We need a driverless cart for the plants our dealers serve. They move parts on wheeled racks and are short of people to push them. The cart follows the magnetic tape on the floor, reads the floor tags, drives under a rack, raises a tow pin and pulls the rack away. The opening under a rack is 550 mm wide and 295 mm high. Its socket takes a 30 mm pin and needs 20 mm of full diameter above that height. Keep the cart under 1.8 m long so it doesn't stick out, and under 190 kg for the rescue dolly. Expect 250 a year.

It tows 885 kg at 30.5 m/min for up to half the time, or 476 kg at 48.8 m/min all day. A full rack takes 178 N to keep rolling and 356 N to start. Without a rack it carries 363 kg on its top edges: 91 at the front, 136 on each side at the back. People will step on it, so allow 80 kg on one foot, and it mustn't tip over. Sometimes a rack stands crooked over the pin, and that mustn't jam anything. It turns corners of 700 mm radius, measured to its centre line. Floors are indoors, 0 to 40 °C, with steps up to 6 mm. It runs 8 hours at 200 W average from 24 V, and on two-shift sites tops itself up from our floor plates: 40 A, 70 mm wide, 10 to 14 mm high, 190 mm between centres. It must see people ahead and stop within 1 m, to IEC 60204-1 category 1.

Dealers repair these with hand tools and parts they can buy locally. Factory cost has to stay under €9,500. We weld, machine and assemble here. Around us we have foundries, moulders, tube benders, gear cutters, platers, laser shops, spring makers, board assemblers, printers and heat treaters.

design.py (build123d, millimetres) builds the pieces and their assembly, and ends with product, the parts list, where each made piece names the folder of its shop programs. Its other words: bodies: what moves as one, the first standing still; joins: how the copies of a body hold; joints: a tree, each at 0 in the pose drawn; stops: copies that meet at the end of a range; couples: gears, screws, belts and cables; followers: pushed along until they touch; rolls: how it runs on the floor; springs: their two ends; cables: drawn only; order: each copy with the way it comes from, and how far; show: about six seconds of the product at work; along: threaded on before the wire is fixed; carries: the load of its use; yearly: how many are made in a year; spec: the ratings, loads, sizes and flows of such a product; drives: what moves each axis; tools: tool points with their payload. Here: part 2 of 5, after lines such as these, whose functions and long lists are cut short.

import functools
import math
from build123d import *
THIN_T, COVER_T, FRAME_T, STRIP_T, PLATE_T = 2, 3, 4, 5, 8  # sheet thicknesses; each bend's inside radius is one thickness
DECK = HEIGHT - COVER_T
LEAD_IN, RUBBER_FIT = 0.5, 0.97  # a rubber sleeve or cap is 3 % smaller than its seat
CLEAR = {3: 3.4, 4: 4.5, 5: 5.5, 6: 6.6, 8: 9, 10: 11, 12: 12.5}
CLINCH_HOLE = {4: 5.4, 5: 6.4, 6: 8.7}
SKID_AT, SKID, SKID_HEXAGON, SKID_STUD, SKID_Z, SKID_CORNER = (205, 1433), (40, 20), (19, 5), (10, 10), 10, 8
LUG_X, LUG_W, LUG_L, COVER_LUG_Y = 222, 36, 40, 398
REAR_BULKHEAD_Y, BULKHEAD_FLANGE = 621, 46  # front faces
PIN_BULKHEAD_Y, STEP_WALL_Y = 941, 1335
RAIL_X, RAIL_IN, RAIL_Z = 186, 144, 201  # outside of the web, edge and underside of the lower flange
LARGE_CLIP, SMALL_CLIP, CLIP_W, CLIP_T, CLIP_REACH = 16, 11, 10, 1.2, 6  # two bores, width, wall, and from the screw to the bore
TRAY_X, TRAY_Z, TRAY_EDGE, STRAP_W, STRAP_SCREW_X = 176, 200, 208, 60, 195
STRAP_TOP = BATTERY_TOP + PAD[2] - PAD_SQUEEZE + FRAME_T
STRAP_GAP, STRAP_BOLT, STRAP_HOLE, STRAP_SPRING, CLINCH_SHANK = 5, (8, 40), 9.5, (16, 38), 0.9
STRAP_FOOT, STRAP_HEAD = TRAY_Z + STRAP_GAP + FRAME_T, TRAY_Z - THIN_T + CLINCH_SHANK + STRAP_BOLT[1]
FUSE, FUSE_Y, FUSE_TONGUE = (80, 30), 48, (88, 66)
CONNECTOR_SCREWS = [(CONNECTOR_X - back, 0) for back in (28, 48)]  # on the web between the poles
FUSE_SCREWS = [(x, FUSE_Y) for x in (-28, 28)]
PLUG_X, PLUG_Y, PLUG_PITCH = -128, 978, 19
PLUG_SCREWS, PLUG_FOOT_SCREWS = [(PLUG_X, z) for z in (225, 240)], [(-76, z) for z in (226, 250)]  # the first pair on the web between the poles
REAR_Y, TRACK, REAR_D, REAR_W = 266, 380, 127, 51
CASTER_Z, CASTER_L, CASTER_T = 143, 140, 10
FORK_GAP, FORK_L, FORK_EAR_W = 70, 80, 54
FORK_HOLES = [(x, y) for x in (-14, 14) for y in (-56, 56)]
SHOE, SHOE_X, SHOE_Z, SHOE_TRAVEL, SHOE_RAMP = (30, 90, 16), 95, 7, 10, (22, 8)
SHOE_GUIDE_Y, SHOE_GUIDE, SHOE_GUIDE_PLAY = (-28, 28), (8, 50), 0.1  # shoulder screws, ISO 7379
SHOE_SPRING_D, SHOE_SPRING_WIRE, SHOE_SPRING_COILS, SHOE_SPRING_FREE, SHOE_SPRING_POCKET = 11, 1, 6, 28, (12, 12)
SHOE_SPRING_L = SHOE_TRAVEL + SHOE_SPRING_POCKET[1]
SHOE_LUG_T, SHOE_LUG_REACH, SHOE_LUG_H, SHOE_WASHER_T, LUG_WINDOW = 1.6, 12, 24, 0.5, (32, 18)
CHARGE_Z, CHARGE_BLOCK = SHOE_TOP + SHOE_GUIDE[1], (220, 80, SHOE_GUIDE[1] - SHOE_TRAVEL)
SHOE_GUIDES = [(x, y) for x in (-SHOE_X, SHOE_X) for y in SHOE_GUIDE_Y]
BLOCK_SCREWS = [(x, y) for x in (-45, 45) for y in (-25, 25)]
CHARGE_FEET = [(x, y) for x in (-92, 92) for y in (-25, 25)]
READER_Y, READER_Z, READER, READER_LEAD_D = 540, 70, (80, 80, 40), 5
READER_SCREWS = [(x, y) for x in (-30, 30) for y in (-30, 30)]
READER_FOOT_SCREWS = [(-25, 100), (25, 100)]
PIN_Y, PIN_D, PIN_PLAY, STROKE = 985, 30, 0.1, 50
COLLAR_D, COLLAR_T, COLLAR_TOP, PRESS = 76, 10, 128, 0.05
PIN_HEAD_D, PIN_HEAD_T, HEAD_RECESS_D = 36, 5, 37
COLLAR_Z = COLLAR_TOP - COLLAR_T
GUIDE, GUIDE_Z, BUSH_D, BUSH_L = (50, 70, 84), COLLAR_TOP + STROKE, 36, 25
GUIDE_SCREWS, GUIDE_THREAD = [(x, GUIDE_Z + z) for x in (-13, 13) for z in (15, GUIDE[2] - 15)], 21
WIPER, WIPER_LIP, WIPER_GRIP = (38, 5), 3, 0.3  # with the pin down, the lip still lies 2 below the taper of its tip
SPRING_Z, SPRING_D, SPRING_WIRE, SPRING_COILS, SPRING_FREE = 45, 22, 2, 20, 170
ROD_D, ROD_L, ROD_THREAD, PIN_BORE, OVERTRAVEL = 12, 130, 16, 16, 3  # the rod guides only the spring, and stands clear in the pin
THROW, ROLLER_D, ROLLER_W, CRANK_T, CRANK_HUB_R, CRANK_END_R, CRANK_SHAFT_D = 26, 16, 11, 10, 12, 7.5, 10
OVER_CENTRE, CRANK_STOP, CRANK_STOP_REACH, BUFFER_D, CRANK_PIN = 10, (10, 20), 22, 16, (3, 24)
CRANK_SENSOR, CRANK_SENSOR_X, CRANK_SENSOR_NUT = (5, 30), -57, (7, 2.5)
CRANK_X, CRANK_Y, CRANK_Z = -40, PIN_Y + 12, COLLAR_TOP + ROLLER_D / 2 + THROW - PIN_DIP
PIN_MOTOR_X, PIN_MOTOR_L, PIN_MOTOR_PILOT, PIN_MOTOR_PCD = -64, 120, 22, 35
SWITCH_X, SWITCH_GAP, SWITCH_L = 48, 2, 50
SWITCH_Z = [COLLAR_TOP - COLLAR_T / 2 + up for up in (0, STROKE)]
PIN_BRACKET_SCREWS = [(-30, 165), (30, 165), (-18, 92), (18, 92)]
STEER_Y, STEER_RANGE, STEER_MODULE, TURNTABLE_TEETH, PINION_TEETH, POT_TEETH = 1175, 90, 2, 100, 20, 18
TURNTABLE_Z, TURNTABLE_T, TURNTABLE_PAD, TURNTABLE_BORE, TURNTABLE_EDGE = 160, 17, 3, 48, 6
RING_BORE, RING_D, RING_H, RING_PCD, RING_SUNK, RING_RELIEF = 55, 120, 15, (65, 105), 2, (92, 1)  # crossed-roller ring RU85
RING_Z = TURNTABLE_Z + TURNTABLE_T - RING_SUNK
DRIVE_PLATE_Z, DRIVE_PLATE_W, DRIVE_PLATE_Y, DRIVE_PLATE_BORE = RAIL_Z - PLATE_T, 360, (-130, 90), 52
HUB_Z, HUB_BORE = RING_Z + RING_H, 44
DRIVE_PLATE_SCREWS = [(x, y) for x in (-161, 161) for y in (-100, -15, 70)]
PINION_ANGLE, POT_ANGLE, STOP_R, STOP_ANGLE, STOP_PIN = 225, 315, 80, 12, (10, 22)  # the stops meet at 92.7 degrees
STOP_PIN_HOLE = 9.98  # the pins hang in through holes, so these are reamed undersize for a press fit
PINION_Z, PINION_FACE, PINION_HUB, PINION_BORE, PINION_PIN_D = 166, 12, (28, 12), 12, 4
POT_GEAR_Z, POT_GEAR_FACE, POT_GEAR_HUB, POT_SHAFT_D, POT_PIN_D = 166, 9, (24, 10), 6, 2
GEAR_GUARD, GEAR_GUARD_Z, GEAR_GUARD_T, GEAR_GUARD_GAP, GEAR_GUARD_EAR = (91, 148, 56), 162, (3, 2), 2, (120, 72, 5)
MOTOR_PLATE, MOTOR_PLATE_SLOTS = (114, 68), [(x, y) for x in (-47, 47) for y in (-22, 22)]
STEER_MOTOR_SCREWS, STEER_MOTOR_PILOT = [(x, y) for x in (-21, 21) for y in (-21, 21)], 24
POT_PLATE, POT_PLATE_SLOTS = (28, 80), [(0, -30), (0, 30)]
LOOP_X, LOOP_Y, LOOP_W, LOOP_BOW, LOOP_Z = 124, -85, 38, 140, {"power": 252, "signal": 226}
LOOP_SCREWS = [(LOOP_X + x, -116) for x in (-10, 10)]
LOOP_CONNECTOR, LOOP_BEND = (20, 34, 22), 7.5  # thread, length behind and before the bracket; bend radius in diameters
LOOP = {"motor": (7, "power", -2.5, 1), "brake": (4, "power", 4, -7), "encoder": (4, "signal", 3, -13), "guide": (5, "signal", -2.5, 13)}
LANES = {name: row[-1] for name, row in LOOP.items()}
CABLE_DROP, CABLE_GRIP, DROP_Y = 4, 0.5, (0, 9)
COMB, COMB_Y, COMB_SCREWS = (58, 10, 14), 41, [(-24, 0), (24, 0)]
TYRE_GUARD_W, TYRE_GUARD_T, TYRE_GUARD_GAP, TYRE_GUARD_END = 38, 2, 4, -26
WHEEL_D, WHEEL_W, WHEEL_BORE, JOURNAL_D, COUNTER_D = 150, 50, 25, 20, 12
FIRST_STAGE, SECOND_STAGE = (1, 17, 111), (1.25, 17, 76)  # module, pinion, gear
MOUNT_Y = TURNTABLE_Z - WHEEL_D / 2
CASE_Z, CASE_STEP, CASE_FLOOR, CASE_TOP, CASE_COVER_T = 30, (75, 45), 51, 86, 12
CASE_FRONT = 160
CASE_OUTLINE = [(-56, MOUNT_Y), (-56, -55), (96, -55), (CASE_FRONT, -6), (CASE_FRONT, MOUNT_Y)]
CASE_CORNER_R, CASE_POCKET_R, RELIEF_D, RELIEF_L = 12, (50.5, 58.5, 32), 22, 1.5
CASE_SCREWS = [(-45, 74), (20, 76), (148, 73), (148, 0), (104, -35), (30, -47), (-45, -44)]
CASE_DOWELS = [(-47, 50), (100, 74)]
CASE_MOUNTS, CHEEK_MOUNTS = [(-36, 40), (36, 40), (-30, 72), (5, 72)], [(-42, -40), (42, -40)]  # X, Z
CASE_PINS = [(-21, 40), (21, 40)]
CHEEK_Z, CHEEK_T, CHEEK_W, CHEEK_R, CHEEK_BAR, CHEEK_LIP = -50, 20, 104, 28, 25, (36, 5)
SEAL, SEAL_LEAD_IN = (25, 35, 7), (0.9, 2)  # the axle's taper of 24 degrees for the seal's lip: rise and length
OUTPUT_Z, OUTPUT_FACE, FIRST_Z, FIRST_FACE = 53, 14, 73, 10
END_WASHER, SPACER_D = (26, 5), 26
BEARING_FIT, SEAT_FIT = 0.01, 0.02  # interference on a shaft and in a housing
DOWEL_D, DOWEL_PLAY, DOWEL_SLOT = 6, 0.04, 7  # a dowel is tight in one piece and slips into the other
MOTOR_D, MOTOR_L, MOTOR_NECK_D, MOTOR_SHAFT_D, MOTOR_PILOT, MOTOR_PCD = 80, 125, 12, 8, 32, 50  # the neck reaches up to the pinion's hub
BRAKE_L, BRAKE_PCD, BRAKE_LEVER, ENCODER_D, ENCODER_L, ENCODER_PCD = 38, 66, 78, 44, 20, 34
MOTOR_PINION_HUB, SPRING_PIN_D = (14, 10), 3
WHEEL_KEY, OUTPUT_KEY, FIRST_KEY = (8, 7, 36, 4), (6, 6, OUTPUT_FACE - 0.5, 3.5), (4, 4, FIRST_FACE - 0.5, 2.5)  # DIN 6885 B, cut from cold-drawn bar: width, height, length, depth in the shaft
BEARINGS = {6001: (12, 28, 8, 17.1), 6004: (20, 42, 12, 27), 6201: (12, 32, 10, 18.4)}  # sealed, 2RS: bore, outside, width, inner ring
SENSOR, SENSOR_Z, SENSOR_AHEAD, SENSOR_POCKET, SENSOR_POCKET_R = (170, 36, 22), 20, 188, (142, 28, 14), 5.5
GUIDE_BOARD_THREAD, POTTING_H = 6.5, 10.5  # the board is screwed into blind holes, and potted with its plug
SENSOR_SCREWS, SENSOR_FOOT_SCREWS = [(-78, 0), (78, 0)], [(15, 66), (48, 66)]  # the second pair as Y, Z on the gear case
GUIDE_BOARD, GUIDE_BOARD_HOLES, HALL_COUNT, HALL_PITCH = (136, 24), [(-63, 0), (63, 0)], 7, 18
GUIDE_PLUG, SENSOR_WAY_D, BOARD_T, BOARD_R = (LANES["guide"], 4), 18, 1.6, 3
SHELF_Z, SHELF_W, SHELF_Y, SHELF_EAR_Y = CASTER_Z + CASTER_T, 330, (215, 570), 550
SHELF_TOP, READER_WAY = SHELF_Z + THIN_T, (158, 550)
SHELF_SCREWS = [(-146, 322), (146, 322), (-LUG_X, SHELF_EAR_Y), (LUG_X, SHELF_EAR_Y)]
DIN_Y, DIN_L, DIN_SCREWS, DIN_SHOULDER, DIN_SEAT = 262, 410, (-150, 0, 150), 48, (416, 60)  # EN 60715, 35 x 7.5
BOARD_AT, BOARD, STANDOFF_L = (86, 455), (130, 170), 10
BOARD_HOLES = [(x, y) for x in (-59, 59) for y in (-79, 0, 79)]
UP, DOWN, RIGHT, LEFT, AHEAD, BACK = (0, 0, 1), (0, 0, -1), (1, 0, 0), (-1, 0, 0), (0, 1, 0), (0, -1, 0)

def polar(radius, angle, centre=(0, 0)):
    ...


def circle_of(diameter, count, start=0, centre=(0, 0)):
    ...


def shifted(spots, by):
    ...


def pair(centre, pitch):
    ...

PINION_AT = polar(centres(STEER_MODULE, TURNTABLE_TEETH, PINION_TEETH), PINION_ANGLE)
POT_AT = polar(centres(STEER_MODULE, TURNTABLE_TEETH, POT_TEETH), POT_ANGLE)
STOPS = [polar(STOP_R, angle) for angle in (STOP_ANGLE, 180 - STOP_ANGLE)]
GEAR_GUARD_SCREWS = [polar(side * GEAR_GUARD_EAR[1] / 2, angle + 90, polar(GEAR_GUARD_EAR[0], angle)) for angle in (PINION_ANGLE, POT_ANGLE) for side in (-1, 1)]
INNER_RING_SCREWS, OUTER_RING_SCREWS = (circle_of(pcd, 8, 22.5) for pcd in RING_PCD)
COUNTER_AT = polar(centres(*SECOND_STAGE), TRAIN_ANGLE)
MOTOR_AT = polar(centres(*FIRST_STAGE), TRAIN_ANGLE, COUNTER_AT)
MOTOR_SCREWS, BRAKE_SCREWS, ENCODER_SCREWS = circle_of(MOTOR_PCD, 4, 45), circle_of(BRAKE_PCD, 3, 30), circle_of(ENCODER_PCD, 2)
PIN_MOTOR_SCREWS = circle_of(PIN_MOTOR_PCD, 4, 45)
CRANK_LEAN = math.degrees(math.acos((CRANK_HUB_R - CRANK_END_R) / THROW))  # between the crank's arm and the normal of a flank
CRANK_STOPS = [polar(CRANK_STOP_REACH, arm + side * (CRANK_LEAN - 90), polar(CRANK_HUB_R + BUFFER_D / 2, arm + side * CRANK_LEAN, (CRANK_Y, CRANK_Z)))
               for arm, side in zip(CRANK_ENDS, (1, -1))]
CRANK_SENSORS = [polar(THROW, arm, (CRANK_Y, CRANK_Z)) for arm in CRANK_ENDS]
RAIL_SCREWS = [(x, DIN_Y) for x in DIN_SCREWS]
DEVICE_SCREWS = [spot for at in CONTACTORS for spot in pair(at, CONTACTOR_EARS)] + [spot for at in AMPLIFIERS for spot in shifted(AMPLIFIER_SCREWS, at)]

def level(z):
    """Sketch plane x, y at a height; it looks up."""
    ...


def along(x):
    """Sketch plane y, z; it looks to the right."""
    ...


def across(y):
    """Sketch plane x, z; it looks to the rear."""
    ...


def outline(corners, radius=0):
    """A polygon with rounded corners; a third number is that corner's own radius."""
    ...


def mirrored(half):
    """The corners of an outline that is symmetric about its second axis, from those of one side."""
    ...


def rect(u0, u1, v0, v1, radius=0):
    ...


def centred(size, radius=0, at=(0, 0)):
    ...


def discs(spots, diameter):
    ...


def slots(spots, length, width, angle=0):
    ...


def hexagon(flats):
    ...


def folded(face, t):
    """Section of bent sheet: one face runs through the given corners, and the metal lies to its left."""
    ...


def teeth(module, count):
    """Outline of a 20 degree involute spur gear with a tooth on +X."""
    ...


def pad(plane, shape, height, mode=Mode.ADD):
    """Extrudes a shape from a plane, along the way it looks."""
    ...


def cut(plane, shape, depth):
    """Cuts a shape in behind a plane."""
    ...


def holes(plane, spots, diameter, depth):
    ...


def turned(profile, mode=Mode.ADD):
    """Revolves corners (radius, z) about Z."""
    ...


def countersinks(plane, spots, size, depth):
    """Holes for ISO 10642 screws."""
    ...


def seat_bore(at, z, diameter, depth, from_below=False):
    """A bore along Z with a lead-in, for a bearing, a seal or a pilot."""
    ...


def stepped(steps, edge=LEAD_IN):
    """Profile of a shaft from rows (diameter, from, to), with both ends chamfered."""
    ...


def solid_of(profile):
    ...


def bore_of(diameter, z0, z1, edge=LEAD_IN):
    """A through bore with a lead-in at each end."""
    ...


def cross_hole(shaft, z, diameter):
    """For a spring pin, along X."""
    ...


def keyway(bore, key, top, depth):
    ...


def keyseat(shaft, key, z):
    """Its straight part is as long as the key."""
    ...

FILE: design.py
def make_battery_strap():
    leg, (width, reach) = TRAY_X + 4, FUSE_TONGUE
    with BuildPart() as part:
        pad(across(STRAP_W / 2), folded(mirrored([(TRAY_EDGE, STRAP_FOOT), (leg, STRAP_FOOT), (leg, STRAP_TOP)]), FRAME_T), STRAP_W)
        pad(level(STRAP_TOP), outline(mirrored([(width / 2, 0), (width / 2, reach, 6)])), -FRAME_T)
        holes(level(STRAP_FOOT), pair((0, 0), 2 * STRAP_SCREW_X), STRAP_HOLE, FRAME_T)
        holes(level(STRAP_TOP), CONNECTOR_SCREWS + FUSE_SCREWS, 4, FRAME_T)
    return part.part


def make_plug_bracket():
    back, web = PLUG_Y - PIN_BULKHEAD_Y - FRAME_T, -98
    with BuildPart() as part:
        pad(level(214), folded([(PLUG_X - 24, back), (web, back), (web, 0), (PLUG_FOOT_SCREWS[0][0] + 12, 0)], FRAME_T), 48)
        holes(across(0), PLUG_FOOT_SCREWS, CLEAR[5], FRAME_T)
        holes(across(back), PLUG_SCREWS, 4, FRAME_T)
    return part.part


def make_fork_half():
    top, out = CASTER_Z - REAR_D / 2, FORK_GAP / 2 + FRAME_T
    with BuildPart() as part:
        pad(across(FORK_L / 2), folded([(out, -22), (out, top), (1, top)], FRAME_T), FORK_L)
        pad(along(0), outline(mirrored([(22, -22, 20), (FORK_L / 2, top - 25), (FORK_L / 2, top)])), out, Mode.INTERSECT)
        pad(level(top), rect(1, FORK_EAR_W / 2, -CASTER_L / 2, CASTER_L / 2, 6), -FRAME_T)
        holes(level(top), [(x, y) for x, y in FORK_HOLES if x > 0], CLEAR[10], FRAME_T)
        holes(along(out), [(0, 0)], CLEAR[12], FRAME_T)
    return part.part


def make_charge_bracket():
    leg, foot, width = 70, CHARGE_FEET[-1][0] + 13, CHARGE_BLOCK[1]
    with BuildPart() as part:
        under = CASTER_Z - COVER_T
        pad(across(width / 2), folded([(-foot, under), (-leg, under), (-leg, CHARGE_Z), (leg, CHARGE_Z), (leg, under), (foot, under)], COVER_T), width)
        holes(level(CASTER_Z), CHARGE_FEET, CLEAR[5], COVER_T)
        holes(level(CHARGE_Z + COVER_T), BLOCK_SCREWS, CLINCH_HOLE[5], COVER_T)
    return part.part


def make_charge_block():
    height, (pocket, depth) = CHARGE_BLOCK[2], SHOE_SPRING_POCKET
    with BuildPart() as part:
        pad(level(0), centred(CHARGE_BLOCK, 6), height)
        cut(level(height), slots(pair((0, 0), 2 * SHOE_X), *LUG_WINDOW, 90), height)
        holes(level(height), SHOE_GUIDES, SHOE_GUIDE[0] + SHOE_GUIDE_PLAY, height)
        holes(level(depth), SHOE_GUIDES, pocket, depth)
        holes(level(height), BLOCK_SCREWS, CLEAR[5], height)
    return part.part


SHOE_THREAD_Y = (*SHOE_GUIDE_Y, -SHOE_LUG_REACH / 2)


def shoe_outline():
    """A ski with a ramp at each end, hanging under its back."""
    (_, length, height), (run, rise) = SHOE, SHOE_RAMP
    return outline(mirrored([(length / 2, 0, 1), (length / 2, rise - height, 2), (length / 2 - run, -height, 20)]))


def make_charge_shoe():
    with BuildPart() as part:
        pad(level(-SHOE[0] / 2), shoe_outline(), SHOE[0])
        holes(across(0).reverse(), [(y, 0) for y in SHOE_THREAD_Y], 6, SHOE[2])
    return part.part


def coil(outside, wire, length):
    """A coil spring at its fitted length, drawn as a tube"""
    with BuildPart() as part:
        pad(level(0), discs([(0, 0)], outside), length)
        holes(level(length), [(0, 0)], outside - 2 * wire, length)
    return part.part


def make_shoe_spring():
    return coil(SHOE_SPRING_D, SHOE_SPRING_WIRE, SHOE_SPRING_L)


def make_reader_bracket():
    face = REAR_BULKHEAD_Y - FRAME_T - READER_Y
    with BuildPart() as part:
        pad(along(-READER[0] / 2), folded([(-READER[1] / 2, READER_Z), (face, READER_Z), (face, READER_FOOT_SCREWS[0][1] + 14)], COVER_T), READER[0])
        holes(level(READER_Z + COVER_T), READER_SCREWS, CLEAR[5], COVER_T)
        holes(across(face - COVER_T), READER_FOOT_SCREWS, CLEAR[4], COVER_T)
    return part.part


def make_electrical_plate():
    half, (y0, y1), lips, ear = SHELF_W / 2, SHELF_Y, (306, 515), LUG_X + 12
    edge, top = half - 7, level(THIN_T)
    seat, (rear, front) = DIN_SEAT[0] / 2, (DIN_Y + side * DIN_SEAT[1] / 2 for side in (-1, 1))
    with BuildPart() as part:
        pad(level(0), outline(mirrored([(edge, y0, 6), (edge, rear, 4), (seat, rear, 6), (seat, front, 6), (edge, front, 4),
                                        (edge, SHELF_EAR_Y - 20, 4), (ear, SHELF_EAR_Y - 20, 6), (ear, y1, 6)])), THIN_T)
        pad(across(lips[1]), folded([(-half, 18), (-half, 0), (half, 0), (half, 18)], THIN_T), lips[1] - lips[0])
        holes(top, SHELF_SCREWS, CLEAR[5], THIN_T)
        holes(top, RAIL_SCREWS + DEVICE_SCREWS, CLINCH_HOLE[4], THIN_T)
        holes(top, shifted(BOARD_HOLES, BOARD_AT), 4.2, THIN_T)
        holes(top, [READER_WAY], SENSOR_WAY_D, THIN_T)
    return part.part


def make_control_board():
    with BuildPart() as part:
        pad(level(0), centred(BOARD, BOARD_R), BOARD_T)
        holes(level(BOARD_T), BOARD_HOLES, 3.2, BOARD_T)
    return part.part


# Tow pin unit

COLLAR_SEAT = (PIN_D + PRESS, PIN_HEAD_T, COLLAR_T - LEAD_IN)  # it ends inside the collar, clear of the lower bush
PIN_SHANK = (PIN_D - PIN_PLAY, COLLAR_SEAT[2], DECK - COLLAR_Z)


def tow_pin_profile():
    r, top = PIN_SHANK[0] / 2, PIN_SHANK[2]
    return stepped([(PIN_HEAD_D, 0, PIN_HEAD_T), COLLAR_SEAT, PIN_SHANK])[:-2] + [(r, top - 5), (r - 3, top)]


PIN_BORE_L = SPRING_Z + ROD_L + OVERTRAVEL - COLLAR_Z


def make_tow_pin():
    with BuildPart() as part:
        turned(solid_of(tow_pin_profile()))
        turned(solid_of([(PIN_BORE / 2 + 0.5, 0), (PIN_BORE / 2, 0.5), (PIN_BORE / 2, PIN_BORE_L)]), Mode.SUBTRACT)
    return part.part


def make_pin_collar():
    with BuildPart() as part:
        turned(solid_of(stepped([(COLLAR_D, 0, COLLAR_T)])))
        seat_bore((0, 0), 0, HEAD_RECESS_D, PIN_HEAD_T, from_below=True)
        turned(bore_of(PIN_D, PIN_HEAD_T, COLLAR_T), Mode.SUBTRACT)
    return part.part


def make_pin_guide():
    back = PIN_BULKHEAD_Y - PIN_Y
    with BuildPart() as part:
        pad(level(0), rect(-GUIDE[0] / 2, GUIDE[0] / 2, back, back + GUIDE[1]), GUIDE[2])
        seat_bore((0, 0), 0, BUSH_D, GUIDE[2], from_below=True)
        seat_bore((0, 0), GUIDE[2], *WIPER)
        holes(across(back), shifted(GUIDE_SCREWS, (0, -GUIDE_Z)), 8, GUIDE_THREAD)
    return part.part


def make_spring_rod():
    with BuildPart() as part:
        turned(solid_of(stepped([(ROD_D, 0, ROD_L)], 1)))
        holes(level(ROD_THREAD), [(0, 0)], 6, ROD_THREAD)
    return part.part


def make_pin_spring():
    return coil(SPRING_D, SPRING_WIRE, COLLAR_Z - SPRING_Z)


def make_pin_crank():
    with BuildPart() as part:
        with BuildSketch():
            with BuildLine():
                hub = ThreePointArc(polar(CRANK_HUB_R, CRANK_LEAN), (-CRANK_HUB_R, 0), polar(CRANK_HUB_R, -CRANK_LEAN))
                end = ThreePointArc(*(polar(CRANK_END_R, a, (THROW, 0)) for a in (-CRANK_LEAN, 0, CRANK_LEAN)))
                Line(hub @ 1, end @ 0)
                Line(end @ 1, hub @ 0)
            make_face()
        extrude(amount=CRANK_T)
        holes(level(CRANK_T), [(0, 0)], CRANK_SHAFT_D, CRANK_T)
        holes(level(CRANK_T), [(THROW, 0)], 6, CRANK_T)
        holes(across(-CRANK_HUB_R - 1), [(0, CRANK_T / 2)], CRANK_PIN[0], 2 * CRANK_HUB_R + 2)
    return part.part


def make_pin_bracket():
    t, left, right = COVER_T, PIN_MOTOR_X, SWITCH_X + COVER_T
    z0, z1, foot, notch = SWITCH_Z[0] - 16, SWITCH_Z[1] + 25, SPRING_Z - COVER_T, GUIDE[0] / 2 + 1
    pin, crank = PIN_Y - PIN_BULKHEAD_Y, (CRANK_Y - PIN_BULKHEAD_Y, CRANK_Z)
    with BuildPart() as part:
        pad(level(z0), folded([(left, crank[0] + 32), (left, 0), (right, 0), (right, pin + 16)], t), z1 - z0)
        pad(across(0), outline(mirrored([(20, foot + 20), (40, z0)])), -t)
        pad(along(-20), folded([(0, foot + 20), (0, foot), (pin + 18, foot)], t), 40)
        cut(across(0), rect(-notch, notch, GUIDE_Z - 2, z1 + 5, 2), t)
        holes(across(0), PIN_BRACKET_SCREWS, CLEAR[6], t)
        holes(along(left + t), [crank], PIN_MOTOR_PILOT + 0.3, t)
        holes(along(left + t), shifted(PIN_MOTOR_SCREWS, crank), CLEAR[4], t)
        holes(along(left + t), shifted(CRANK_STOPS, (-PIN_BULKHEAD_Y, 0)), CLEAR[6], t)
        holes(along(left + t), shifted(CRANK_SENSORS, (-PIN_BULKHEAD_Y, 0)), CRANK_SENSOR[0] + 0.2, t)
        holes(along(right), [(pin, z) for z in SWITCH_Z], CLEAR[12], t)
        holes(along(right), [(pin, sum(SWITCH_Z) / 2)], 10, t)  # lets a driver through to the motor's screws
        holes(level(SPRING_Z), [(0, pin)], 7.5, t)
    return part.part


# Steering

def tip_diameter(module, count):
    return module * (count + 2)


RING_SEAT_Z, TURNTABLE_TIP = RING_Z - TURNTABLE_Z, tip_diameter(STEER_MODULE, TURNTABLE_TEETH)
TURNTABLE_PROFILE = stepped([(190, 0, TURNTABLE_PAD), (TURNTABLE_TIP, TURNTABLE_PAD, TURNTABLE_T)])[:-2] + [(TURNTABLE_TIP / 2, TURNTABLE_T)]
TURNTABLE_MOUNTS, TURNTABLE_PINS, CHEEK_SCREWS = ([(z, x) for x, z in spots] for spots in (CASE_MOUNTS, CASE_PINS, CHEEK_MOUNTS))
TURNTABLE_TAPS = {5: OUTER_RING_SCREWS, 8: CHEEK_SCREWS, 4: shifted(COMB_SCREWS, (0, COMB_Y)), 10: [(0, -STOP_R)]}
MOUNT_SEAT = 6.5
HUB_STEPS = [(RING_BORE - 0.03, -5, 0), (80, 0, DRIVE_PLATE_Z - HUB_Z), (DRIVE_PLATE_BORE - 0.4, DRIVE_PLATE_Z - HUB_Z, RAIL_Z - HUB_Z - 1)]


def toothed(profile, module, count):
    """A turned blank whose largest step carries the teeth."""
    core = module * (count / 2 - 1.3)
    z0, z1 = (end(z for r, z in profile if r > core) for end in (min, max))
    turned(solid_of([(min(r, core), z) for r, z in profile]))
    pad(level(z0), teeth(module, count), z1 - z0)


def make_turntable():
    top, r = level(TURNTABLE_T), TURNTABLE_BORE / 2
    with BuildPart() as part:
        toothed(TURNTABLE_PROFILE, STEER_MODULE, TURNTABLE_TEETH)
        turned(solid_of([(r + TURNTABLE_EDGE, 0), (r, TURNTABLE_EDGE), (r, TURNTABLE_T)]), Mode.SUBTRACT)
        seat_bore((0, 0), TURNTABLE_T, RING_D, RING_SUNK)
        holes(level(RING_SEAT_Z), [(0, 0)], *RING_RELIEF)
        holes(top, TURNTABLE_MOUNTS, CLEAR[8], TURNTABLE_T)
        holes(top, TURNTABLE_MOUNTS, 14, TURNTABLE_T - MOUNT_SEAT)
        holes(top, TURNTABLE_PINS, DOWEL_D + DOWEL_PLAY, TURNTABLE_T)
        for size, spots in TURNTABLE_TAPS.items():
            holes(top, spots, size, TURNTABLE_T)
    return part.part


def make_slewing_hub():
    bottom, top = HUB_STEPS[0][1], HUB_STEPS[-1][2]
    with BuildPart() as part:
        turned(solid_of(stepped(HUB_STEPS)))
        turned(bore_of(HUB_BORE, bottom, top), Mode.SUBTRACT)
        holes(level(top), INNER_RING_SCREWS, CLEAR[5], top)
    return part.part


def over_tyre(gap):
    """Side view of the room between the turntable and a circle round the tyre, behind the comb."""
    with BuildSketch() as sketch:
        add(rect(TYRE_GUARD_END - COMB_Y, -COMB[1] / 2, -COMB[2], 0))
        with Locations((-COMB_Y, WHEEL_D / 2 - TURNTABLE_Z)):
            Circle(WHEEL_D / 2 + gap, mode=Mode.SUBTRACT)
    return sketch.sketch


def make_cable_comb():
    """It grips the four cables under the turntable, and its trough reaches back between them and the tyre."""
    inside = TYRE_GUARD_W - 2 * TYRE_GUARD_T
    with BuildPart() as part:
        pad(level(0), centred(COMB, 1), -COMB[2])
        pad(along(-TYRE_GUARD_W / 2), over_tyre(TYRE_GUARD_GAP), TYRE_GUARD_W)
        cut(along(inside / 2), over_tyre(TYRE_GUARD_GAP + TYRE_GUARD_T), inside)
        for d, *_, lane in LOOP.values():
            cut(across(-COMB[1] / 2), slots([(lane, 0)], 2 * CABLE_DROP + d, d - CABLE_GRIP, 90), COMB[1])
        holes(level(0), COMB_SCREWS, CLEAR[4], COMB[2])
    return part.part


def hub_gear_profile(module, count, face, hub):
    return [(tip_diameter(module, count) / 2, 0)] + stepped([(tip_diameter(module, count), 0, face), (hub[0], face, face + hub[1])])[2:]


def hub_gear(module, count, face, hub, bore, pin_d):
    with BuildPart() as part:
        toothed(hub_gear_profile(module, count, face, hub), module, count)
        turned(bore_of(bore, 0, face + hub[1]), Mode.SUBTRACT)
        cross_hole(hub[0], face + hub[1] / 2, pin_d)
    return part.part


def make_steering_pinion():
    return hub_gear(STEER_MODULE, PINION_TEETH, PINION_FACE, PINION_HUB, PINION_BORE, PINION_PIN_D)


def make_potentiometer_gear():
    return hub_gear(STEER_MODULE, POT_TEETH, POT_GEAR_FACE, POT_GEAR_HUB, POT_SHAFT_D, POT_PIN_D)


DRIVE_PLATE_TAPS = {8: DRIVE_PLATE_SCREWS, 5: shifted(MOTOR_PLATE_SLOTS, PINION_AT) + shifted(POT_PLATE_SLOTS, POT_AT) + LOOP_SCREWS + GEAR_GUARD_SCREWS}


def make_drive_plate():
    top = level(PLATE_T)
    with BuildPart() as part:
        pad(level(0), rect(-DRIVE_PLATE_W / 2, DRIVE_PLATE_W / 2, *DRIVE_PLATE_Y, 12), PLATE_T)
        holes(top, [(0, 0)], DRIVE_PLATE_BORE, PLATE_T)
        holes(top, [PINION_AT], 50, PLATE_T)
        holes(top, [POT_AT], 44, PLATE_T)
        holes(top, STOPS, STOP_PIN_HOLE, PLATE_T)
        holes(top, INNER_RING_SCREWS, CLEAR[5], PLATE_T)
        for size, spots in DRIVE_PLATE_TAPS.items():
            holes(top, spots, size, PLATE_T)
    return part.part


def make_gear_guard():
    """A hood with its open top against the drive plate; X points outward from the steering axis."""
    (near, far, width), (wall, floor), (ear, pitch, ear_t) = GEAR_GUARD, GEAR_GUARD_T, GEAR_GUARD_EAR
    low, rim = (z - DRIVE_PLATE_Z for z in (GEAR_GUARD_Z, TURNTABLE_Z + TURNTABLE_T + GEAR_GUARD_GAP))
    half = width / 2
    with BuildPart() as part:
        pad(level(low), rect(near, far, -half, half, 3), -low)
        pad(level(-ear_t), slots([(ear, 0)], pitch + 16, 16, 90), ear_t)
        cut(level(0), rect(near + wall, far - wall, wall - half, half - wall), -low - floor)
        holes(level(rim), [(0, 0)], TURNTABLE_TIP + 2 * GEAR_GUARD_GAP, rim - low)
        holes(level(0), [(ear, -pitch / 2), (ear, pitch / 2)], CLEAR[5], ear_t)
    return part.part


def make_motor_plate():
    with BuildPart() as part:
        pad(level(0), centred(MOTOR_PLATE, 6), FRAME_T)
        holes(level(FRAME_T), [(0, 0)], STEER_MOTOR_PILOT + 0.3, FRAME_T)
        cut(level(FRAME_T), slots(MOTOR_PLATE_SLOTS, 8.5, CLEAR[5], PINION_ANGLE), FRAME_T)
        countersinks(Plane.XY.reverse(), STEER_MOTOR_SCREWS, 5, FRAME_T)
    return part.part


def make_potentiometer_plate():
    with BuildPart() as part:
        pad(level(0), centred(POT_PLATE, 5), THIN_T)
        holes(level(THIN_T), [(0, 0)], 10.3, THIN_T)
        cut(level(THIN_T), slots(POT_PLATE_SLOTS, 8.5, CLEAR[5], POT_ANGLE), THIN_T)
    return part.part


def make_loop_bracket():
    ways = [(LOOP_X, z - RAIL_Z) for z in LOOP_Z.values()]
    with BuildPart() as part:
        pad(along(LOOP_X - LOOP_W / 2), folded([(LOOP_SCREWS[0][1] - 10, 0), (LOOP_Y, 0), (LOOP_Y, ways[0][1] + 16)], COVER_T), LOOP_W)
        holes(level(COVER_T), LOOP_SCREWS, CLEAR[5], COVER_T)
        holes(across(LOOP_Y - COVER_T), ways, LOOP_CONNECTOR[0] + 0.3, COVER_T)
    return part.part


# Wheel drive: the case is packed with grease, and its cover lies on flange sealant

def case_pocket():
    with BuildSketch() as sketch:
        for at, r in zip([(0, 0), COUNTER_AT, MOTOR_AT], CASE_POCKET_R):
            with Locations(at):
                Circle(r)
    return sketch.sketch


MOUNT_FACE = Plane((0, MOUNT_Y, 0), RIGHT, AHEAD)  # sketch X, -Z
THREAD_L = {5: 19, 8: 24, "sensor": 12}
DOWEL_DEPTH = 11


def make_gear_case():
    floor, top = level(CASE_FLOOR), level(CASE_TOP)
    with BuildPart() as part:
        pad(level(CASE_Z), outline(CASE_OUTLINE, CASE_CORNER_R), CASE_TOP - CASE_Z)
        cut(top, case_pocket(), CASE_TOP - CASE_FLOOR)
        cut(level(CASE_STEP[1]), rect(CASE_STEP[0], CASE_FRONT, -MOUNT_Y, MOUNT_Y), CASE_STEP[1] - CASE_Z)
        seat_bore((0, 0), CASE_FLOOR, BEARINGS[6004][1] - SEAT_FIT, BEARINGS[6004][2])
        seat_bore((0, 0), CASE_Z, SEAL[1], CASE_FLOOR - CASE_Z, from_below=True)
        seat_bore(COUNTER_AT, CASE_FLOOR, BEARINGS[6001][1] - SEAT_FIT, BEARINGS[6001][2])
        holes(floor, [COUNTER_AT], RELIEF_D, BEARINGS[6001][2] + RELIEF_L)
        seat_bore(MOTOR_AT, CASE_STEP[1], MOTOR_PILOT, CASE_FLOOR - CASE_STEP[1], from_below=True)
        holes(floor, shifted(MOTOR_SCREWS, MOTOR_AT), CLEAR[5], CASE_FLOOR - CASE_Z)
        holes(top, CASE_SCREWS, 5, THREAD_L[5])
        holes(top, CASE_DOWELS, DOWEL_D, DOWEL_DEPTH)
        holes(MOUNT_FACE, [(x, -z) for x, z in CASE_MOUNTS], 8, THREAD_L[8])
        holes(MOUNT_FACE, [(x, -z) for x, z in CASE_PINS], DOWEL_D, DOWEL_DEPTH)
        holes(along(CASE_FRONT), SENSOR_FOOT_SCREWS, 5, THREAD_L["sensor"])
    return part.part


END_PLAY, COVER_RELIEF_L = 0.3, 1


def dowel_slot():
    """It points at the first dowel, so the second one only clocks the cover."""
    (x0, y0), (x1, y1) = CASE_DOWELS
    return slots([(x1, y1)], DOWEL_SLOT, DOWEL_D + DOWEL_PLAY, math.degrees(math.atan2(y1 - y0, x1 - x0)))


def make_case_cover():
    seat = BEARINGS[6001][2] + END_PLAY
    with BuildPart() as part:
        pad(level(0), outline(CASE_OUTLINE, CASE_CORNER_R), CASE_COVER_T)
        seat_bore(COUNTER_AT, 0, BEARINGS[6001][1], seat, from_below=True)
        holes(level(seat + COVER_RELIEF_L), [COUNTER_AT], RELIEF_D, seat + COVER_RELIEF_L)
        holes(level(CASE_COVER_T), CASE_SCREWS, CLEAR[5], CASE_COVER_T)
        holes(level(CASE_COVER_T), CASE_DOWELS[:1], DOWEL_D + DOWEL_PLAY, CASE_COVER_T)
        cut(level(CASE_COVER_T), dowel_slot(), CASE_COVER_T)
    return part.part


def cheek_outline():
    """A T, screwed up from below: it finds its place on the axle, and comes off for a change of wheel."""
    under = MOUNT_Y - CHEEK_BAR
    return outline(mirrored([(CHEEK_R, -CHEEK_R, 24), (CHEEK_R, under, 6), (CHEEK_W / 2, under, 2), (CHEEK_W / 2, MOUNT_Y, 2)]))


def make_wheel_cheek():
    with BuildPart() as part:
        pad(level(CHEEK_Z), cheek_outline(), CHEEK_T)
        holes(level(CHEEK_Z + CHEEK_T), [(0, 0)], CHEEK_LIP[0], CHEEK_T)
        seat_bore((0, 0), CHEEK_Z, BEARINGS[6004][1] - SEAT_FIT, CHEEK_T - CHEEK_LIP[1], from_below=True)
        holes(MOUNT_FACE, [(x, -z) for x, z in CHEEK_MOUNTS], CLEAR[8], CHEEK_BAR)
    return part.part


CHEEK_BEARING_Z = CHEEK_Z + CHEEK_T - CHEEK_LIP[1] - BEARINGS[6004][2]
CASE_BEARING_Z = CASE_FLOOR - BEARINGS[6004][2]
AXLE_ENDS = (CHEEK_BEARING_Z + 0.5, OUTPUT_Z + OUTPUT_FACE - 0.5)
OUTPUT_KEY_Z, FIRST_KEY_Z, AXLE_THREAD = OUTPUT_Z + OUTPUT_FACE / 2, FIRST_Z + FIRST_FACE / 2, 18
AXLE_STEPS = [(JOURNAL_D, AXLE_ENDS[0], 0.5 - WHEEL_W / 2), (WHEEL_BORE, 0.5 - WHEEL_W / 2, WHEEL_W / 2), (30, WHEEL_W / 2, CASE_Z - 1),
              (SEAL[0], CASE_Z - 1, CASE_BEARING_Z - SEAL_LEAD_IN[1]), (JOURNAL_D, CASE_BEARING_Z, AXLE_ENDS[1])]
AXLE_PROFILE = stepped(AXLE_STEPS)
AXLE_PROFILE.insert(-3, (SEAL[0] / 2 - SEAL_LEAD_IN[0], CASE_BEARING_Z))  # the taper ends on the 23.2 shoulder that the bearing asks for


def make_drive_axle():
    with BuildPart() as part:
        turned(solid_of(AXLE_PROFILE))
        keyseat(WHEEL_BORE, WHEEL_KEY, 0)
        keyseat(JOURNAL_D, OUTPUT_KEY, OUTPUT_KEY_Z)
        holes(level(AXLE_ENDS[1]), [(0, 0)], 6, AXLE_THREAD)
        holes(level(AXLE_ENDS[0] + AXLE_THREAD), [(0, 0)], 6, AXLE_THREAD)
    return part.part


def disc_gear(module, count, face, bore, key):
    with BuildPart() as part:
        pad(level(0), teeth(module, count), face)
        turned(bore_of(bore, 0, face), Mode.SUBTRACT)
        keyway(bore, key, face, face)
    return part.part


def make_output_gear():
    return disc_gear(SECOND_STAGE[0], SECOND_STAGE[2], OUTPUT_FACE, JOURNAL_D, OUTPUT_KEY)


def make_first_gear():
    return disc_gear(FIRST_STAGE[0], FIRST_STAGE[2], FIRST_FACE, COUNTER_D, FIRST_KEY)


COUNTER_TEETH_Z = (OUTPUT_Z - 1, OUTPUT_Z + OUTPUT_FACE + 1)

COUNTER_SHOULDER = 16
# The inner journal slips into its bearing, so that the shaft lifts out and frees the motor's screws.
COUNTER_STEPS = [(COUNTER_D - BEARING_FIT, CASE_FLOOR - BEARINGS[6001][2], CASE_FLOOR), (COUNTER_SHOULDER, CASE_FLOOR, COUNTER_TEETH_Z[0]),
                 (tip_diameter(*SECOND_STAGE[:2]), *COUNTER_TEETH_Z), (COUNTER_SHOULDER, COUNTER_TEETH_Z[1], FIRST_Z),
                 (COUNTER_D + BEARING_FIT, FIRST_Z, CASE_TOP + BEARINGS[6001][2])]


def make_countershaft():
    with BuildPart() as part:
        toothed(stepped(COUNTER_STEPS), *SECOND_STAGE[:2])
        keyseat(COUNTER_D, FIRST_KEY, FIRST_KEY_Z)
    return part.part


MOTOR_PINION_FACE = FIRST_FACE + 2


def make_motor_pinion():
    return hub_gear(*FIRST_STAGE[:2], MOTOR_PINION_FACE, MOTOR_PINION_HUB, MOTOR_SHAFT_D, SPRING_PIN_D)


# Spacers: bore, then the outside's steps (diameter, from, to)
WHEEL_SPACER_L = -WHEEL_W / 2 - CHEEK_BEARING_Z - BEARINGS[6004][2]
SPACERS = {
    "wheel": (JOURNAL_D + 0.2, [(32, 0, WHEEL_SPACER_L - 3), (SPACER_D, WHEEL_SPACER_L - 3, WHEEL_SPACER_L)]),
    "output": (JOURNAL_D + 0.2, [(SPACER_D, 0, OUTPUT_Z - CASE_FLOOR)]),
    "counter": (COUNTER_D + 0.2, [(16.5, 0, CASE_TOP - FIRST_Z - FIRST_FACE)]),
    "hub": (12.2, [(18, 0, REAR_W - 2 * BEARINGS[6201][2])]),
    "fork": (12.2, [(18, 0, (FORK_GAP - REAR_W) / 2)]),
}
SPACER_EDGE = 0.3


def spacer(name):
    bore, steps = SPACERS[name]
    with BuildPart() as part:
        turned(solid_of(stepped(steps, SPACER_EDGE)))
        holes(level(steps[-1][2]), [(0, 0)], bore, steps[-1][2])
    return part.part


def make_wheel_spacer():
    return spacer("wheel")


def make_output_spacer():
    return spacer("output")


def make_countershaft_spacer():
    return spacer("counter")


def make_hub_spacer():
    return spacer("hub")


def make_fork_spacer():
    return spacer("fork")


def make_axle_cap():
    with BuildPart() as part:
        turned(solid_of(stepped([(END_WASHER[0], 0, END_WASHER[1])], SPACER_EDGE)))
        countersinks(level(END_WASHER[1]), [(0, 0)], 6, END_WASHER[1])
    return part.part


# Guide sensor

def make_sensor_bracket():
    half, top, (y1, x) = SENSOR[0] / 2, SENSOR_Z + SENSOR[2], SENSOR_FOOT_SCREWS[1]
    high = WHEEL_D / 2 + y1 + 10
    with BuildPart() as part:
        pad(along(-half), folded([(CASE_FRONT, high), (CASE_FRONT, top), (SENSOR_AHEAD + SENSOR[1] / 2, top)], COVER_T), 2 * half)
        cut(across(CASE_FRONT), outline([(-half, top + 24), (0, top + 24), (x - 18, high), (-half, high)]), COVER_T)
        holes(across(CASE_FRONT), [(z, WHEEL_D / 2 + y) for y, z in SENSOR_FOOT_SCREWS], CLEAR[5], COVER_T)
        holes(level(top + COVER_T), shifted(SENSOR_SCREWS, (0, SENSOR_AHEAD)), CLEAR[5], COVER_T)
        holes(level(top + COVER_T), shifted([GUIDE_PLUG], (0, SENSOR_AHEAD)), SENSOR_WAY_D, COVER_T)
    return part.part


def make_sensor_housing():
    floor = SENSOR[2] - SENSOR_POCKET[2]
    with BuildPart() as part:
        pad(level(0), centred(SENSOR, 5), SENSOR[2])
        cut(level(SENSOR[2]), centred(SENSOR_POCKET, SENSOR_POCKET_R), SENSOR_POCKET[2])
        holes(level(SENSOR[2]), SENSOR_SCREWS, 5, SENSOR[2])
        holes(level(floor), GUIDE_BOARD_HOLES, 3, GUIDE_BOARD_THREAD)
    return part.part


def make_guide_board():
    with BuildPart() as part:
        pad(level(0), centred(GUIDE_BOARD, BOARD_R), BOARD_T)
        holes(level(BOARD_T), GUIDE_BOARD_HOLES, 3.2, BOARD_T)
    return part.part


# Standard parts; threads, balls and seal lips are drawn plain

def drum(diameter, z0, z1, at=(0, 0), mode=Mode.ADD):
    pad(level(z0), discs([at], diameter), z1 - z0, mode)


def brick(size, z0, z1, at=(0, 0), radius=0, mode=Mode.ADD):
    pad(level(z0), centred(size, radius, at), z1 - z0, mode)


def shank(size, length):
    tip = min(0.12 * size, 0.6)
    return [(0, -length), (size / 2 - tip, -length), (size / 2, tip - length)]


@functools.cache
def cap_screw(size, length):
    head, key = {3: (5.5, 2.5), 4: (7, 3), 5: (8.5, 4), 6: (10, 5), 8: (13, 6), 10: (16, 8)}[size]
    with BuildPart() as part:
        turned([*shank(size, length), (size / 2, 0), (head / 2, 0), (head / 2, 0.9 * size), (0.45 * head, size), (0, size)])
        cut(level(size), hexagon(key), 0.55 * size)
    return part.part


@functools.cache
def button_screw(size, length):
    head, high, key = {3: (5.7, 1.65, 2), 4: (7.6, 2.2, 2.5), 5: (9.5, 2.75, 3), 6: (10.5, 3.3, 4), 8: (14, 4.4, 5)}[size]
    with BuildPart() as part:
        with BuildSketch(Plane.XZ):
            with BuildLine():
                Polyline((0.65 * key, high), (0, high), *shank(size, length), (size / 2, 0), (head / 2, 0), (head / 2, 0.15 * high))
                ThreePointArc((head / 2, 0.15 * high), (0.37 * head, 0.67 * high), (0.65 * key, high))
            make_face()
        revolve(axis=Axis.Z)
        cut(level(high), hexagon(key), 0.6 * high)
    return part.part


@functools.cache
def flat_screw(size, length):
    key = {4: 2.5, 5: 3, 6: 4, 8: 5}[size]
    with BuildPart() as part:
        turned([*shank(size, length), (size / 2, -0.62 * size), (1.12 * size, 0), (0, 0)])
        cut(level(0), hexagon(key), 0.44 * size)
    return part.part


@functools.cache
def pan_screw(length):
    with BuildPart() as part:
        turned([*shank(3, length), (1.5, 0), (2.8, 0), (2.8, 1.1), (1.6, 2.4), (0, 2.4)])
        for size in ((2.6, 0.6), (0.6, 2.6)):
            cut(level(2.4), centred(size), 1.3)
    return part.part


@functools.cache
def pin(diameter, length):
    with BuildPart() as part:
        turned(solid_of(stepped([(diameter, 0, length)], diameter / 10)))
    return part.part


@functools.cache
def sleeve(bore, outside, length):
    with BuildPart() as part:
        drum(outside, 0, length)
        drum(bore, 0, length, mode=Mode.SUBTRACT)
    return part.part


@functools.cache
def nut(thread, flats, high):
    with BuildPart() as part:
        pad(level(0), hexagon(flats), high)
        drum(thread, 0, high, mode=Mode.SUBTRACT)
    return part.part


def inner_ring(number):
    bore, _, width, ring = BEARINGS[number]
    return sleeve(bore, ring, width)


def outer_ring(number):
    _, outside, width, ring = BEARINGS[number]
    return sleeve(ring + 0.6, outside, width)


def parallel_key(key):
    with BuildPart() as part:
        pad(along(0), centred((key[0], key[2])), key[1])
    return part.part


def make_axle_bolt():
    with BuildPart() as part:
        turned([*shank(12, 100), (6, 0), (0, 0)])
        pad(level(0), hexagon(18), 7.5)
    return part.part


@functools.cache
def lock_nut(thread):
    flats, high, overall = {4: (7, 3.2, 5), 12: (18, 10.8, 14.4)}[thread]
    with BuildPart() as part:
        pad(level(0), hexagon(flats), high)
        turned(solid_of([(0.47 * flats, high), (0.4 * flats, overall)]))
        drum(thread, 0, overall, mode=Mode.SUBTRACT)
    return part.part


@functools.cache
def clinch_nut(thread):
    (body, high), r = {4: (7.9, 2), 5: (8.7, 2), 6: (11, 4)}[thread], CLINCH_HOLE[thread] / 2
    with BuildPart() as part:
        turned([(thread / 2, -CLINCH_SHANK), (r, -CLINCH_SHANK), (r, 0), (body / 2, 0), (body / 2, high), (thread / 2, high)])
    return part.part


def make_cover_stud():
    with BuildPart() as part:
        turned([(0, 0), (2.5, 0), (2.5, 11.4), (1.9, 12), (0, 12)])
    return part.part


@functools.cache
def grommet(hole, sheet):
    r = hole / 2
    with BuildPart() as part:
        turned([(r - 3, 3), (r + 2, 3), (r + 3, 0), (r, 0), (r, -sheet), (r + 0.8, -sheet), (r - 1, -sheet - 3), (r - 3, -sheet - 3)])
    return part.part


def cable_grommet(sheet, cable_d):
    """It is slit, and goes on after the cable's plug has passed the hole."""
    with BuildPart() as part:
        add(grommet(SENSOR_WAY_D, sheet))
        drum(SENSOR_WAY_D - 5, -sheet - 3, 3)
        drum(cable_d - CABLE_GRIP, -sheet - 3, 3, mode=Mode.SUBTRACT)
    return part.part


@functools.cache
def cable_clip(bore):
    """A P-clip, with its tab on z = 0 and its bore along Y."""
    centre = (bore / 2 + CLIP_REACH, bore / 2 + CLIP_T)
    with BuildPart() as part:
        pad(across(CLIP_W / 2), discs([centre], bore + 2 * CLIP_T), CLIP_W)
        pad(across(CLIP_W / 2), rect(-CLIP_W / 2, centre[0], 0, 2 * CLIP_T), CLIP_W)
        holes(across(-CLIP_W / 2), [centre], bore, CLIP_W)
        holes(level(2 * CLIP_T), [(0, 0)], CLEAR[4], 2 * CLIP_T)
    return part.part


def make_skid():
    (diameter, height), (flats, neck), (stud, reach) = SKID, SKID_HEXAGON, SKID_STUD
    with BuildPart() as part:
        turned(solid_of([(diameter / 2 - 7, -height), (diameter / 2, 5 - height), (diameter / 2, -neck - 2), (diameter / 2 - 2, -neck)]))
        pad(level(-neck), hexagon(flats), neck)
        turned(solid_of([(stud / 2, 0), (stud / 2, reach - LEAD_IN), (stud / 2 - LEAD_IN, reach)]))
    return part.part


def make_loop_connector():
    """A panel socket with its plug screwed home, drawn as one"""
    thread, behind, before = LOOP_CONNECTOR
    with BuildPart() as part:
        turned(solid_of(stepped([(17, -behind, -24), (19, -24, -12), (thread, -12, 0), (24, 0, 3), (18, 3, before)])))
    return part.part


def spring_pin(diameter, length):
    return sleeve(0.6 * diameter, diameter, length)


SHOULDER_THREAD = 11


def shoulder_screw(shoulder, length):
    with BuildPart() as part:
        turned([*shank(6, length + SHOULDER_THREAD), (3, -length), (shoulder / 2 - 0.01, -length), (shoulder / 2 - 0.01, 0), (6.5, 0), (6.5, 5), (6, 5.5), (0, 5.5)])
        cut(level(5.5), hexagon(4), 3.3)
    return part.part


# Bought units that the body hides

def make_drive_hub():
    half = WHEEL_W / 2
    with BuildPart() as part:
        turned(solid_of([(22, -half), (24, -6), (54, -6), (55, -half), (62, -half), (62, half), (55, half), (54, 6), (24, 6), (22, half)]))
        turned(bore_of(WHEEL_BORE, -half, half), Mode.SUBTRACT)
        keyway(WHEEL_BORE, WHEEL_KEY, half, WHEEL_W)
        holes(level(half), circle_of(78, 5), 18, WHEEL_W)
    return part.part


def tread(diameter, width, rim):
    with BuildPart() as part:
        turned([(rim, -width / 2), (diameter / 2, -width / 2, 4), (diameter / 2, width / 2, 4), (rim, width / 2)])
    return part.part


def make_drive_tread():
    return tread(WHEEL_D, WHEEL_W, 62)


def make_rear_hub():
    half, (_, outside, width, _) = REAR_W / 2, BEARINGS[6201]
    seat = (outside - SEAT_FIT) / 2
    side = [(12.5, width - half), (seat, width - half), (seat, LEAD_IN - half), (seat + LEAD_IN, -half), (22, -half), (24, -7), (43, -7), (45, -half), (50, -half)]
    with BuildPart() as part:
        turned(side + [(r, -z) for r, z in reversed(side)])
    return part.part


def make_rear_tread():
    return tread(REAR_D, REAR_W, 50)


MOTOR_SHAFT_END = FIRST_Z + FIRST_FACE + 1 - CASE_STEP[1]
MOTOR_PIN_Z = MOTOR_SHAFT_END - MOTOR_PINION_FACE - MOTOR_PINION_HUB[1] / 2
MOTOR_PLUG = (-22, 44, LANES["motor"] - CASE_STEP[1])  # mouths of the three sockets, in each unit's own coordinates
BRAKE_PLUG, ENCODER_PLUG = (-12, 44, -BRAKE_L / 2), (-10, 27, -ENCODER_L / 2)


def make_drive_motor():
    r, (back, front) = MOTOR_D / 2, (d / 2 + 0.05 for d in (MOTOR_SHAFT_D, MOTOR_NECK_D))
    with BuildPart() as part:
        turned(solid_of(stepped([(MOTOR_D, -MOTOR_L, 0), (MOTOR_PILOT - 0.03, 0, 3)], 1)))
        pad(along(MOTOR_PLUG[0]), centred((16, 15), 2, (MOTOR_PLUG[1] - 1, MOTOR_PLUG[2])), 34)
        turned(solid_of([(back, -MOTOR_L), (back, 16 - MOTOR_L), (r - 14, 16 - MOTOR_L), (r - 14, -14), (front, -14), (front, 3)]), Mode.SUBTRACT)
        holes(level(0), MOTOR_SCREWS, 5, 10)
        holes(level(10 - MOTOR_L), BRAKE_SCREWS, 4, 10)
    return part.part


def make_drive_armature():
    tail, neck = -MOTOR_L - BRAKE_L - ENCODER_L + 5, MOTOR_SHAFT_END - MOTOR_PINION_FACE - MOTOR_PINION_HUB[1]
    with BuildPart() as part:
        turned(solid_of(stepped([(MOTOR_SHAFT_D, tail, 17 - MOTOR_L), (24, 17 - MOTOR_L, 36 - MOTOR_L), (51, 36 - MOTOR_L, -15), (MOTOR_NECK_D, -15, neck),
                                 (MOTOR_SHAFT_D, neck, MOTOR_SHAFT_END)])))
        cross_hole(MOTOR_SHAFT_D, MOTOR_PIN_Z, SPRING_PIN_D)
    return part.part


def make_brake():
    with BuildPart() as part:
        turned([(10, -BRAKE_L), (MOTOR_D / 2, -BRAKE_L, 2), (MOTOR_D / 2, 0), (28, 0), (28, -12), (10, -12)])
        pad(along(BRAKE_PLUG[0]), centred((12, 12), 2, (BRAKE_PLUG[1] - 1, BRAKE_PLUG[2])), 24)
        # The hand release: a stirrup with a lever that points forward, and springs back when it is let go; it is drawn as part of the housing
        with BuildSketch(level(-11)) as stirrup:
            Circle(MOTOR_D / 2 + 4)
            Circle(MOTOR_D / 2 - 1, mode=Mode.SUBTRACT)
            add(rect(-MOTOR_D, -5, -MOTOR_D, MOTOR_D), mode=Mode.SUBTRACT)
        extrude(stirrup.sketch, amount=8)
        pad(along(MOTOR_D / 2 + 2), discs([(0, -7)], 6), BRAKE_LEVER - MOTOR_D / 2 - 2)
        pad(along(BRAKE_LEVER), discs([(0, -7)], 14), -18)
        holes(level(0), BRAKE_SCREWS, CLEAR[4], BRAKE_L)
        holes(level(8 - BRAKE_L), ENCODER_SCREWS, 3, 8)
    return part.part


TIGHT_R = (MOTOR_SHAFT_D - 0.03) / 2  # bore of the brake hub and the code wheel


def make_brake_disc():
    with BuildPart() as part:
        turned([(TIGHT_R, -14), (9, -14), (9, -11.7), (27, -11.7), (27, -4), (9, -4), (9, -1), (TIGHT_R, -1)])
    return part.part


def make_encoder():
    with BuildPart() as part:
        turned([(0, -ENCODER_L), (ENCODER_D / 2, -ENCODER_L, 2), (ENCODER_D / 2, 0), (13, 0), (13, 3 - ENCODER_L), (0, 3 - ENCODER_L)])
        pad(along(ENCODER_PLUG[0]), centred((14, 10), 1, (ENCODER_PLUG[1] - 2, ENCODER_PLUG[2])), 20)
        holes(level(0), ENCODER_SCREWS, CLEAR[3], ENCODER_L)
    return part.part


def make_encoder_disc():
    with BuildPart() as part:
        turned([(TIGHT_R, -13), (12.5, -13), (12.5, -11), (7, -11), (7, -4), (TIGHT_R, -4)])
    return part.part


RING_SPLIT, RING_SEAT = 42.5, 9.6


def make_slewing_inner():
    with BuildPart() as part:
        turned([(RING_BORE / 2, 0), (RING_SPLIT, 0), (RING_SPLIT, 4.5), (RING_SPLIT + 3, RING_H / 2), (RING_SPLIT, RING_H - 4.5), (RING_SPLIT, RING_H), (RING_BORE / 2, RING_H)])
        holes(level(RING_H), INNER_RING_SCREWS, 5, RING_H)
    return part.part


def make_slewing_outer():
    r = RING_SPLIT + 0.08
    with BuildPart() as part:
        turned([(RING_D / 2 - 0.02, 0.5), (RING_D / 2 - 0.5, 0), (r, 0), (r, 4.5), (r + 3, RING_H / 2), (r, RING_H - 4.5), (r, RING_H), (RING_D / 2 - 0.5, RING_H), (RING_D / 2 - 0.02, RING_H - 0.5)])
        holes(level(RING_H), OUTER_RING_SCREWS, CLEAR[5], RING_H)
        holes(level(RING_H), OUTER_RING_SCREWS, 9.5, RING_H - RING_SEAT)
    return part.part


STEER_MOTOR_Z = RAIL_Z + FRAME_T
STEER_MOTOR_PLUG = (-34, -15, 27)
PINION_PIN_Z, POT_PIN_Z = PINION_Z + PINION_FACE + PINION_HUB[1] / 2, POT_GEAR_Z + POT_GEAR_FACE + POT_GEAR_HUB[1] / 2


def make_steering_motor():
    with BuildPart() as part:
        brick((68, 68), 0, 46, radius=12)
        drum(STEER_MOTOR_PILOT, -3, 0)
        drum(50, 46, 52)
        pad(across(20), discs([(-8, 31)], 54), -125)
        drum(PINION_BORE + 0.06, -3, 35, mode=Mode.SUBTRACT)
        holes(level(12), STEER_MOTOR_SCREWS, 5, 12)
    return part.part
